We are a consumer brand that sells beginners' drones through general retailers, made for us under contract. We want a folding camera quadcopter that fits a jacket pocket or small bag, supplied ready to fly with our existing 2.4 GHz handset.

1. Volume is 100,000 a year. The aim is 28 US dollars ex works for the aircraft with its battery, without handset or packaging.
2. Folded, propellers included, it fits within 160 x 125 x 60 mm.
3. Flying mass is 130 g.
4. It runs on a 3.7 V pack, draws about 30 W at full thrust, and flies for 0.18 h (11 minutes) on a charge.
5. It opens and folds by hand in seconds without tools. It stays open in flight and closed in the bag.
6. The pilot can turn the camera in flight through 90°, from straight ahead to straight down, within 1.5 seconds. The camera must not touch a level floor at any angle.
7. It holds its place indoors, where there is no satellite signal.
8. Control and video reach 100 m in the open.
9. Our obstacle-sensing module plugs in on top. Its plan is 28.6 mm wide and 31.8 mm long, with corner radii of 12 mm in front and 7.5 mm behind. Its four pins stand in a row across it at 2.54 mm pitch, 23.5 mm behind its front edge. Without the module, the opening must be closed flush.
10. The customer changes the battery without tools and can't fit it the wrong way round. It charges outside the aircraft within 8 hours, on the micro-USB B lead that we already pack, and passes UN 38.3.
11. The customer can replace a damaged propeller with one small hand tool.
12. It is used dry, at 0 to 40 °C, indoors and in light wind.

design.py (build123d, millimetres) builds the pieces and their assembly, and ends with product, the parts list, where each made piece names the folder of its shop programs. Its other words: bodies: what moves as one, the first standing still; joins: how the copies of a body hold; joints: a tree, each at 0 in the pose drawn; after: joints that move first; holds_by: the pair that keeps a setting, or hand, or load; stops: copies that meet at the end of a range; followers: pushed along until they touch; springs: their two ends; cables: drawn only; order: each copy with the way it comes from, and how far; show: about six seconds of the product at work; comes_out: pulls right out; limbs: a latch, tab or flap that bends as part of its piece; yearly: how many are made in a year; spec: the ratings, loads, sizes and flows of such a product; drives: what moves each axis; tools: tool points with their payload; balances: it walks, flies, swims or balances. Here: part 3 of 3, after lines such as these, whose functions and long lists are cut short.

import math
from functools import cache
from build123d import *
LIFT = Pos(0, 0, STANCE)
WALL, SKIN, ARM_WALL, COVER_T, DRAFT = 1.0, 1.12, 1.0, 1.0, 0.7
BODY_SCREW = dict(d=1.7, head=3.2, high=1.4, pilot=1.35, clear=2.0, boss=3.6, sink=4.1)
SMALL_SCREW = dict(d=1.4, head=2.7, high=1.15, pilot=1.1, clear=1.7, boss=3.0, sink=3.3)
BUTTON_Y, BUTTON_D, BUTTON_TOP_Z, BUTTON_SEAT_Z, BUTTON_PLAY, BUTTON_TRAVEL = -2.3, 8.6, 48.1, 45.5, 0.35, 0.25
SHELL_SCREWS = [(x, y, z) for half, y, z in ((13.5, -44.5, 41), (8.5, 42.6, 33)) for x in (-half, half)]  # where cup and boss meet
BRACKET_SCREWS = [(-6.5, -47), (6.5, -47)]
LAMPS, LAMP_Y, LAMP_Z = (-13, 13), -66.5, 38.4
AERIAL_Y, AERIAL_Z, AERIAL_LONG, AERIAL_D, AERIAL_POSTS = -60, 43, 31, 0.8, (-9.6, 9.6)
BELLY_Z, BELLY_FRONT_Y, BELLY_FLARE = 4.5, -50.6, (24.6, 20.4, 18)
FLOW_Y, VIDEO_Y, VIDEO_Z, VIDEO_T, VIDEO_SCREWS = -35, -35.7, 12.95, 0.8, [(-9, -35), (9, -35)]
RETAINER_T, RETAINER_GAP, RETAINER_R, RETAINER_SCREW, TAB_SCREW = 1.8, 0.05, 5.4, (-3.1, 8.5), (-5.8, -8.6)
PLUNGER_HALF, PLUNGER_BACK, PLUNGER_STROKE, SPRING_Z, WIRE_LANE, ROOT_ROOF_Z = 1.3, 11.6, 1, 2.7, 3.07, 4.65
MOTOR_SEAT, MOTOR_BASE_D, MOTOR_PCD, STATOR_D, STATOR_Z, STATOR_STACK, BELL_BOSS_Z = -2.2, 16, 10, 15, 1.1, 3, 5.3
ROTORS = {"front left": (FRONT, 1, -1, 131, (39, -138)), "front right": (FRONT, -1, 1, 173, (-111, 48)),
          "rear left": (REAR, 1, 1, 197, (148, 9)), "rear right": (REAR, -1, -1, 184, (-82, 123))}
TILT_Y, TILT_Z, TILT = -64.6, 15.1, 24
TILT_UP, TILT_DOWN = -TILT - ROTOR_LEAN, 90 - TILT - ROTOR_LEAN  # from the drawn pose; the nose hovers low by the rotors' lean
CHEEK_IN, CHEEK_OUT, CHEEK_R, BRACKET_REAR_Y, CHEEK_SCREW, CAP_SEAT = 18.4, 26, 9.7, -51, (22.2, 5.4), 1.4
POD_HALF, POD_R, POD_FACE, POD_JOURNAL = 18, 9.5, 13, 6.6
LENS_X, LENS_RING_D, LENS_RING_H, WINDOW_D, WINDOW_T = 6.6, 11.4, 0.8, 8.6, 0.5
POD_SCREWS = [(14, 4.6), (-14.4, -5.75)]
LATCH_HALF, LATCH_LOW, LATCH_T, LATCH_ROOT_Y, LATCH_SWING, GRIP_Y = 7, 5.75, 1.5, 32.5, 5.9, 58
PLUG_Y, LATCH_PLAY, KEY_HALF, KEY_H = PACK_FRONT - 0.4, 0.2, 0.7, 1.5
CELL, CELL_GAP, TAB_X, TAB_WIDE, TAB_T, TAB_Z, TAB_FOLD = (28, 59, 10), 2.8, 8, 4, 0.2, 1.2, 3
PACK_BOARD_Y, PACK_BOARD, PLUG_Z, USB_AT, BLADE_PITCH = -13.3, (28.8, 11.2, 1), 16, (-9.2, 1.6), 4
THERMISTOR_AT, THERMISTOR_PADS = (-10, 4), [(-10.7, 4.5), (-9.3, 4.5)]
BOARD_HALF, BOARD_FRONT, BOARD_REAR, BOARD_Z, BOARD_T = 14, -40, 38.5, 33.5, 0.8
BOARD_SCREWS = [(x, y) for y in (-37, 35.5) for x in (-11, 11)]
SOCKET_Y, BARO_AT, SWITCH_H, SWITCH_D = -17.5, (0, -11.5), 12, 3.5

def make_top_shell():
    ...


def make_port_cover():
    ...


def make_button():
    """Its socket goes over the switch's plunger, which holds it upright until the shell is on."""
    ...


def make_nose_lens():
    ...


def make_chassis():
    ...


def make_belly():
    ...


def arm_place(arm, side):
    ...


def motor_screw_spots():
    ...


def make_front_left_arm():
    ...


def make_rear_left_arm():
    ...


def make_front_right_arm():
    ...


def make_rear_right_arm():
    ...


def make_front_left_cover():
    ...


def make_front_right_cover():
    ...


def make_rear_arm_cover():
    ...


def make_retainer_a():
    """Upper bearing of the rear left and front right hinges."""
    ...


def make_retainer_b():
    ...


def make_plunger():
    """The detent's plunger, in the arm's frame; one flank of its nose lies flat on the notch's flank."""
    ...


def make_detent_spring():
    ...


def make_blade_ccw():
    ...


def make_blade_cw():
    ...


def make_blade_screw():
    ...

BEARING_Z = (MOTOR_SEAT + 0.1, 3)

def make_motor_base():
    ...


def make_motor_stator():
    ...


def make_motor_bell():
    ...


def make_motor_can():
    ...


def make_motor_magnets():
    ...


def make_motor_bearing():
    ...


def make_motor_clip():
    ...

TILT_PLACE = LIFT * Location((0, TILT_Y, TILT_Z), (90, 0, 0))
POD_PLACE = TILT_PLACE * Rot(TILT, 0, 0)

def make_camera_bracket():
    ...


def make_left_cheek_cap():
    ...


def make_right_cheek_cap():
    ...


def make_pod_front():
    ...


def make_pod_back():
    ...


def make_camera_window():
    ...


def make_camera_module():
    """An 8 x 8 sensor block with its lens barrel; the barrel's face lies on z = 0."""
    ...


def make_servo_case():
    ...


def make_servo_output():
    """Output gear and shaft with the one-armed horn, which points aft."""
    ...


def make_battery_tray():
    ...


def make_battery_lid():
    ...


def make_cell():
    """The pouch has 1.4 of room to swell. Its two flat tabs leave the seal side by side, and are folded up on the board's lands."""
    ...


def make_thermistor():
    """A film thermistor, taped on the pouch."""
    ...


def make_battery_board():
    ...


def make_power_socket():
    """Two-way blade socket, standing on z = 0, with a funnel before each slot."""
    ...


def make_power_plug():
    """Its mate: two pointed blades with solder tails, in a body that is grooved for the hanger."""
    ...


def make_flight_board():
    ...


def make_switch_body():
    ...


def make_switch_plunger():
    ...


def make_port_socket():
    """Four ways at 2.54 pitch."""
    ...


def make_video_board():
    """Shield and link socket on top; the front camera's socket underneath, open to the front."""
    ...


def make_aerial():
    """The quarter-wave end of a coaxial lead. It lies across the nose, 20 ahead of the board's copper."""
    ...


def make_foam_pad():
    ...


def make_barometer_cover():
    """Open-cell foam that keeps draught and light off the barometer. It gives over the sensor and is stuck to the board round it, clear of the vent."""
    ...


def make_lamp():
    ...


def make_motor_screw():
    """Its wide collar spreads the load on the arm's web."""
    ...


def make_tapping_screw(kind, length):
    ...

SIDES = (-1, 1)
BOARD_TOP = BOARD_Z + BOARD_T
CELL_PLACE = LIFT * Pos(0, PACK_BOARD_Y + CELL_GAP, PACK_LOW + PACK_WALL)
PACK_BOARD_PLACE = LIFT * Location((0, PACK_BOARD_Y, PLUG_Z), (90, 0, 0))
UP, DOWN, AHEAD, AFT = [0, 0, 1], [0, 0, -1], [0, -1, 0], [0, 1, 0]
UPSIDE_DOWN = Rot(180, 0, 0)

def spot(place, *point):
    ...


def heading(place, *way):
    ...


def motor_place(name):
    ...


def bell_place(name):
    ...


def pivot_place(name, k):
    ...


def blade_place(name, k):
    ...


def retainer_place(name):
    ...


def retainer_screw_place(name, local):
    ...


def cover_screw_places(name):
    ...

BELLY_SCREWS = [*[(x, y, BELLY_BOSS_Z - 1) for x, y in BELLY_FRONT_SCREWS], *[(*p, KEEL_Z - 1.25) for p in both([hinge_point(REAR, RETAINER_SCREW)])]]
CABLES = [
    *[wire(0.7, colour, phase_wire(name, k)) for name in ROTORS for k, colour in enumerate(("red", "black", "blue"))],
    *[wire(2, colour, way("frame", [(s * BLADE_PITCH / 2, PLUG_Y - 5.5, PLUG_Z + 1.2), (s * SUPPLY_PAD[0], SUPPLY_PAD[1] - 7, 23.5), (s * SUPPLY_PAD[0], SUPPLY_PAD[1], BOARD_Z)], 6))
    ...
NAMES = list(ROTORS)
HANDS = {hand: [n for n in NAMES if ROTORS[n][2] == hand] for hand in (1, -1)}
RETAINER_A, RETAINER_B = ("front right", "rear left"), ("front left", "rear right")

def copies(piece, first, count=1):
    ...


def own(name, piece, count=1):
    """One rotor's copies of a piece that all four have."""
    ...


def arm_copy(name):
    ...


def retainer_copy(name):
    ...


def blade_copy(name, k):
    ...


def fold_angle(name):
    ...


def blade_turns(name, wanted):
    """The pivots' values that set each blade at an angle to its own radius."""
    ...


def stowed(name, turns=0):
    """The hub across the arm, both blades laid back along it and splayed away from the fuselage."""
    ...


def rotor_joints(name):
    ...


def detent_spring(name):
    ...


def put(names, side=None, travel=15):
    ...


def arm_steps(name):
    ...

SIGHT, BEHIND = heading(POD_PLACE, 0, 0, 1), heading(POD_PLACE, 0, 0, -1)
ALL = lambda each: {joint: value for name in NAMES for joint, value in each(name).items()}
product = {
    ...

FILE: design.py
    # The lid's weld is ultrasonic; cell, thermistor and foam are stuck with tape; the blade screws go in with thread-locker, which isn't listed
    "joins": [
        ["Port cover-1", "Top shell-1", "snap"], ["Camera window-1", "Pod front-1", "glue"], ["Battery lid-1", "Battery tray-1", "weld"], ["Cell-1", "Battery tray-1", "glue"],
        ["Power socket-1", "Battery board-1", "solder"], ["Switch body-1", "Flight board-1", "solder"], ["Port socket-1", "Flight board-1", "solder"], ["Cell-1", "Battery board-1", "solder"],
        ["Thermistor-1", "Cell-1", "glue"], ["Aerial-1", "Chassis-1", "glue"],
        ["Power plug-1", "Chassis-1", "glue"], *[[lamp, "Chassis-1", "glue"] for lamp in copies("Lamp", 1, 2)],
        ["Foam pad-1", "Flow camera-1", "glue"], ["Foam pad-1", "Video board-1", "glue"], ["Barometer cover-1", "Flight board-1", "glue"], ["Button-1", "Switch plunger-1", "rests"],
    ],
    "joints": [
        *[joint for name in NAMES for joint in rotor_joints(name)],
        {"name": "tilt", "type": "hinge", "on": "frame", "moves": "camera", "at": spot(TILT_PLACE, 0, 0, 0), "axis": [1, 0, 0], "range": [TILT_UP, TILT_DOWN]},
        {"name": "button", "type": "slide", "on": "frame", "moves": "button", "at": spot(LIFT, 0, BUTTON_Y, BUTTON_SEAT_Z), "axis": DOWN, "range": [0, BUTTON_TRAVEL], "holds_by": ["Switch body-1", "Switch plunger-1"]},  # the switch's dome returns it
        {"name": "battery", "type": "slide", "on": "frame", "moves": "battery", "at": spot(LIFT, 0, 15, PLUG_Z), "axis": AFT, "range": [0, 72], "comes_out": True, "after": {"latch": LATCH_SWING}, "holds_by": ["latch", "Belly cover-1"]},
    ],
    "stops": [{"joint": f"{name} fold", "at": at, "between": [arm_copy(name), "Chassis-1"]} for name in NAMES for at in (0, fold_angle(name))],
    "limbs": [{"name": "latch", "of": "Battery tray-1", "box": [[-LATCH_HALF - 0.3, LATCH_ROOT_Y + 0.5, BELLY_Z - 1], [LATCH_HALF + 0.3, GRIP_Y + 1, LATCH_LOW + LATCH_T + 0.3]],
               "at": spot(LIFT, 0, LATCH_ROOT_Y + 0.5, LATCH_LOW + LATCH_T / 2), "axis": [1, 0, 0], "range": [0, LATCH_SWING]}],
    "followers": [{"joint": f"{name} detent", "between": [*own(name, "Plunger"), "Chassis-1"], "toward": -1} for name in NAMES],
    "springs": [detent_spring(name) for name in NAMES],
    # A rotor hovers at 6500 rpm and 0.0033 N m. Motor, wires and bridge have 0.33 ohm, so 3.7 V turn it at 8400 rpm with 1.9 A, and the four lift 1.7 times the weight.
    # Its peak is the torque at the bridge's current limit, not at stall; its speed is the unloaded one
    "drives": [*[{"joint": f"{name} rotor", "by": [*own(name, "Motor stator"), *own(name, "Motor bell")], "rated": 0.006, "peak": 0.011, "speed": 61000} for name in NAMES],
               {"joint": "tilt", "by": ["Servo output-1", "Servo case-1"], "rated": 0.007, "peak": 0.02, "speed": 90}],
    "tools": [{"on": "Pod front-1", "at": spot(POD_PLACE, LENS_X, 0, POD_FACE + LENS_RING_H), "payload_kg": 0}],
    "balances": True,
    "cables": CABLES,
    "order": [
        *[group for name in NAMES for group in arm_steps(name)],
        {"group": "pod", "steps": [put(["Pod front-1"]), put(["Camera window-1"], SIGHT), put(["Front camera-1"], BEHIND, 20), put(["Servo case-1", "Servo output-1"], BEHIND, 20),
                                   put(["Pod back-1"], BEHIND, 20), put(copies("Small screw", 1, 2), BEHIND)]},
        {"group": "gimbal", "steps": [put(["Camera bracket-1"]), put(["@pod"], AHEAD, 20), put(["Left cheek cap-1", "Right cheek cap-1"], AHEAD), put(copies("Small screw", 3, 2), AHEAD)]},
        {"group": "board", "steps": [put(["Flight board-1"]), put(["Switch body-1", "Switch plunger-1"], UP), put(["Port socket-1"], UP), put(["Barometer cover-1"], UP)]},  # the power plug's leads are soldered on here too
        {"group": "video", "steps": [put(["Video board-1"]), put(["Foam pad-1"], DOWN), put(["Flow camera-1"], DOWN)]},  # with the flow camera's lead and the link lead on it
        {"group": "charger", "steps": [put(["Battery board-1"]), put(["Power socket-1"], AHEAD), put(["Cell-1"], AFT), put(["Thermistor-1"], UP)]},  # the tabs are soldered flat, taped and folded
        {"group": "pack", "steps": [put(["Battery tray-1"]), put(["@charger"], UP), put(["Battery lid-1"], UP)]},
        put(["Chassis-1"]),
        *[put([f"@{name}"], UP, 45) for name in NAMES],
        put([retainer_copy(name) for name in NAMES], UP, 30), put(copies("Body screw", 1, 4), UP, 30), put(copies("Small screw", 11, 4), UP, 30),
        put(copies("Lamp", 1, 2), UP), put(["Aerial-1"], UP), put(["@board"], UP), put(copies("Small screw", 5, 4), UP),  # motor and lamp wires are soldered from above
        put(["Power plug-1"], DOWN),  # it hangs through the floor's window on its leads
        put(["@gimbal"], DOWN, 30), put(copies("Body screw", 5, 2), DOWN, 30),
        put(["@video"], DOWN, 30), put(copies("Small screw", 9, 2), DOWN, 30),  # all leads are plugged in now, with top and belly open
        put(["Belly cover-1"], DOWN, 30), put(copies("Body screw", 11, 4), DOWN, 25),
        put(["Nose lens-1"], UP), put(["Button-1"], UP), put(["Top shell-1"], UP, 40), put(copies("Body screw", 7, 4), DOWN, 45), put(["Port cover-1"], UP),
        *[step for name in NAMES for step in (put([blade_copy(name, k) for k in (0, 1)], heading(motor_place(name), 0, 0, 1)), put(own(name, "Blade screw", 2), heading(motor_place(name), 0, 0, 1)))],
        put(["@pack"], AFT, 75),
    ],
    "show": [
        {"move": {"button": BUTTON_TRAVEL, "tilt": TILT_UP}, "light": True, "seconds": 0.5},
        {"move": {"button": 0, **ALL(lambda name: blade_turns(name, (0, 0)))}, "seconds": 0.6},
        {"move": {"tilt": TILT_DOWN, **ALL(lambda name: {f"{name} rotor": 720 * ROTORS[name][2]})}, "seconds": 1.5, "steady": True},
        {"move": {"tilt": 0, **ALL(lambda name: {f"{name} rotor": stowed(name, 4)[f"{name} rotor"]})}, "seconds": 1.5, "steady": True},
        {"move": ALL(lambda name: stowed(name, 4)), "seconds": 0.6},
        {"move": {f"{name} fold": fold_angle(name) for name in NAMES[2:]}, "seconds": 0.9},
        {"move": {f"{name} fold": fold_angle(name) for name in NAMES[:2]}, "seconds": 0.9},
    ],
    "spec": {"grams": 130, "volts": 3.7, "watts": 30, "run_hours": 0.18},
}

if __name__ == "__main__":
    small, large = make_tapping_screw(SMALL_SCREW, 5), make_tapping_screw(BODY_SCREW, 5)
    arms = {name: arm_place(*ROTORS[name][:2]) for name in NAMES}
    assembly = Compound(children=[
        LIFT * make_chassis(),  # Chassis-1
        LIFT * make_top_shell(),  # Top shell-1
        LIFT * make_port_cover(),  # Port cover-1
        LIFT * Pos(0, BUTTON_Y) * make_button(),  # Button-1
        LIFT * make_nose_lens(),  # Nose lens-1
        LIFT * make_belly(),  # Belly cover-1
        arms["front left"] * make_front_left_arm(),  # Front left arm-1
        arms["front right"] * make_front_right_arm(),  # Front right arm-1
        arms["rear left"] * make_rear_left_arm(),  # Rear left arm-1
        arms["rear right"] * make_rear_right_arm(),  # Rear right arm-1
        arms["front left"] * make_front_left_cover(),  # Front left cover-1
        arms["front right"] * make_front_right_cover(),  # Front right cover-1
        *[arms[name] * make_rear_arm_cover() for name in NAMES[2:]],  # Rear arm cover
        *[place * small for name in NAMES for place in cover_screw_places(name)],  # Cover screw
        *[retainer_place(name) * make_retainer_a() for name in RETAINER_A],  # Retainer A
        *[retainer_place(name) * make_retainer_b() for name in RETAINER_B],  # Retainer B
        *[arms[name] * make_plunger() for name in NAMES],  # Plunger
        *[arms[name] * Location((PLUNGER_BACK, 0, SPRING_Z), (0, 90, 0)) * make_detent_spring() for name in NAMES],  # Detent spring
        *[motor_place(name) * make_motor_base() for name in NAMES],  # Motor base
        *[motor_place(name) * make_motor_stator() for name in NAMES],  # Motor stator
        *[motor_place(name) * Pos(0, 0, z) * make_motor_bearing() for name in NAMES for z in BEARING_Z],  # Motor bearing
        *[bell_place(name) * make_motor_bell() for name in NAMES],  # Motor bell
        *[bell_place(name) * make_motor_can() for name in NAMES],  # Motor can
        *[bell_place(name) * make_motor_magnets() for name in NAMES],  # Motor magnets
        *[bell_place(name) * make_motor_clip() for name in NAMES],  # Motor clip
        *[motor_place(name) * Pos(*p, MOTOR_SEAT - ARM_WALL) * UPSIDE_DOWN * make_motor_screw() for name in NAMES for p in motor_screw_spots()],  # Motor screw
        *[blade_place(name, k) * make_blade_ccw() for name in HANDS[1] for k in (0, 1)],  # Blade CCW
        *[blade_place(name, k) * make_blade_cw() for name in HANDS[-1] for k in (0, 1)],  # Blade CW
        *[pivot_place(name, k) * make_blade_screw() for name in NAMES for k in (0, 1)],  # Blade screw
        TILT_PLACE * make_camera_bracket(),  # Camera bracket-1
        TILT_PLACE * make_left_cheek_cap(),  # Left cheek cap-1
        TILT_PLACE * make_right_cheek_cap(),  # Right cheek cap-1
        POD_PLACE * make_pod_front(),  # Pod front-1
        POD_PLACE * make_pod_back(),  # Pod back-1
        POD_PLACE * Pos(LENS_X, 0, POD_FACE + 0.1) * make_camera_window(),  # Camera window-1
        POD_PLACE * Pos(LENS_X, 0, POD_FACE - 1) * make_camera_module(),  # Front camera-1
        POD_PLACE * make_servo_case(),  # Servo case-1
        TILT_PLACE * make_servo_output(),  # Servo output-1
        LIFT * Pos(0, FLOW_Y, BELLY_Z + 1) * UPSIDE_DOWN * make_camera_module(),  # Flow camera-1
        LIFT * Pos(0, FLOW_Y, BELLY_Z + 6.6) * make_foam_pad(),  # Foam pad-1
        LIFT * Pos(0, VIDEO_Y, VIDEO_Z) * make_video_board(),  # Video board-1
        LIFT * Pos(0, 0, BOARD_Z) * make_flight_board(),  # Flight board-1
        LIFT * Pos(*BARO_AT, BOARD_TOP) * make_barometer_cover(),  # Barometer cover-1
        LIFT * Pos(0, BUTTON_Y, BOARD_TOP) * make_switch_body(),  # Switch body-1
        LIFT * Pos(0, BUTTON_Y, BOARD_TOP) * make_switch_plunger(),  # Switch plunger-1
        LIFT * Pos(0, SOCKET_Y, BOARD_TOP) * make_port_socket(),  # Port socket-1
        LIFT * Pos(0, AERIAL_Y, AERIAL_Z) * make_aerial(),  # Aerial-1
        *[LIFT * Location((x, LAMP_Y, LAMP_Z), (90, 0, 0)) * make_lamp() for x in LAMPS],  # Lamp
        LIFT * Pos(0, PLUG_Y, PLUG_Z) * make_power_plug(),  # Power plug-1
        LIFT * make_battery_tray(),  # Battery tray-1
        LIFT * make_battery_lid(),  # Battery lid-1
        CELL_PLACE * make_cell(),  # Cell-1
        CELL_PLACE * Pos(*THERMISTOR_AT, CELL[2]) * make_thermistor(),  # Thermistor-1
        PACK_BOARD_PLACE * make_battery_board(),  # Battery board-1
        PACK_BOARD_PLACE * Pos(0, 0, PACK_BOARD[2]) * make_power_socket(),  # Power socket-1
        *[POD_PLACE * Pos(*p, -1.1) * UPSIDE_DOWN * small for p in POD_SCREWS],  # Small screw
        *[TILT_PLACE * Pos(s * CHEEK_SCREW[0], CHEEK_SCREW[1], CAP_SEAT) * small for s in SIDES],  # Small screw
        *[LIFT * Pos(*p, BOARD_TOP) * small for p in BOARD_SCREWS],  # Small screw
        *[LIFT * Pos(*p, VIDEO_Z) * UPSIDE_DOWN * small for p in VIDEO_SCREWS],  # Small screw
        *[retainer_screw_place(name, TAB_SCREW) * small for name in NAMES],  # Small screw
        *[retainer_screw_place(name, RETAINER_SCREW) * large for name in NAMES],  # Body screw
        *[LIFT * Pos(*p, TILT_Z + CHEEK_R - 1.2) * UPSIDE_DOWN * large for p in BRACKET_SCREWS],  # Body screw
        *[LIFT * Pos(x, y, z - 1) * UPSIDE_DOWN * large for x, y, z in SHELL_SCREWS],  # Body screw
        *[LIFT * Pos(*p) * UPSIDE_DOWN * large for p in BELLY_SCREWS],  # Body screw
    ])
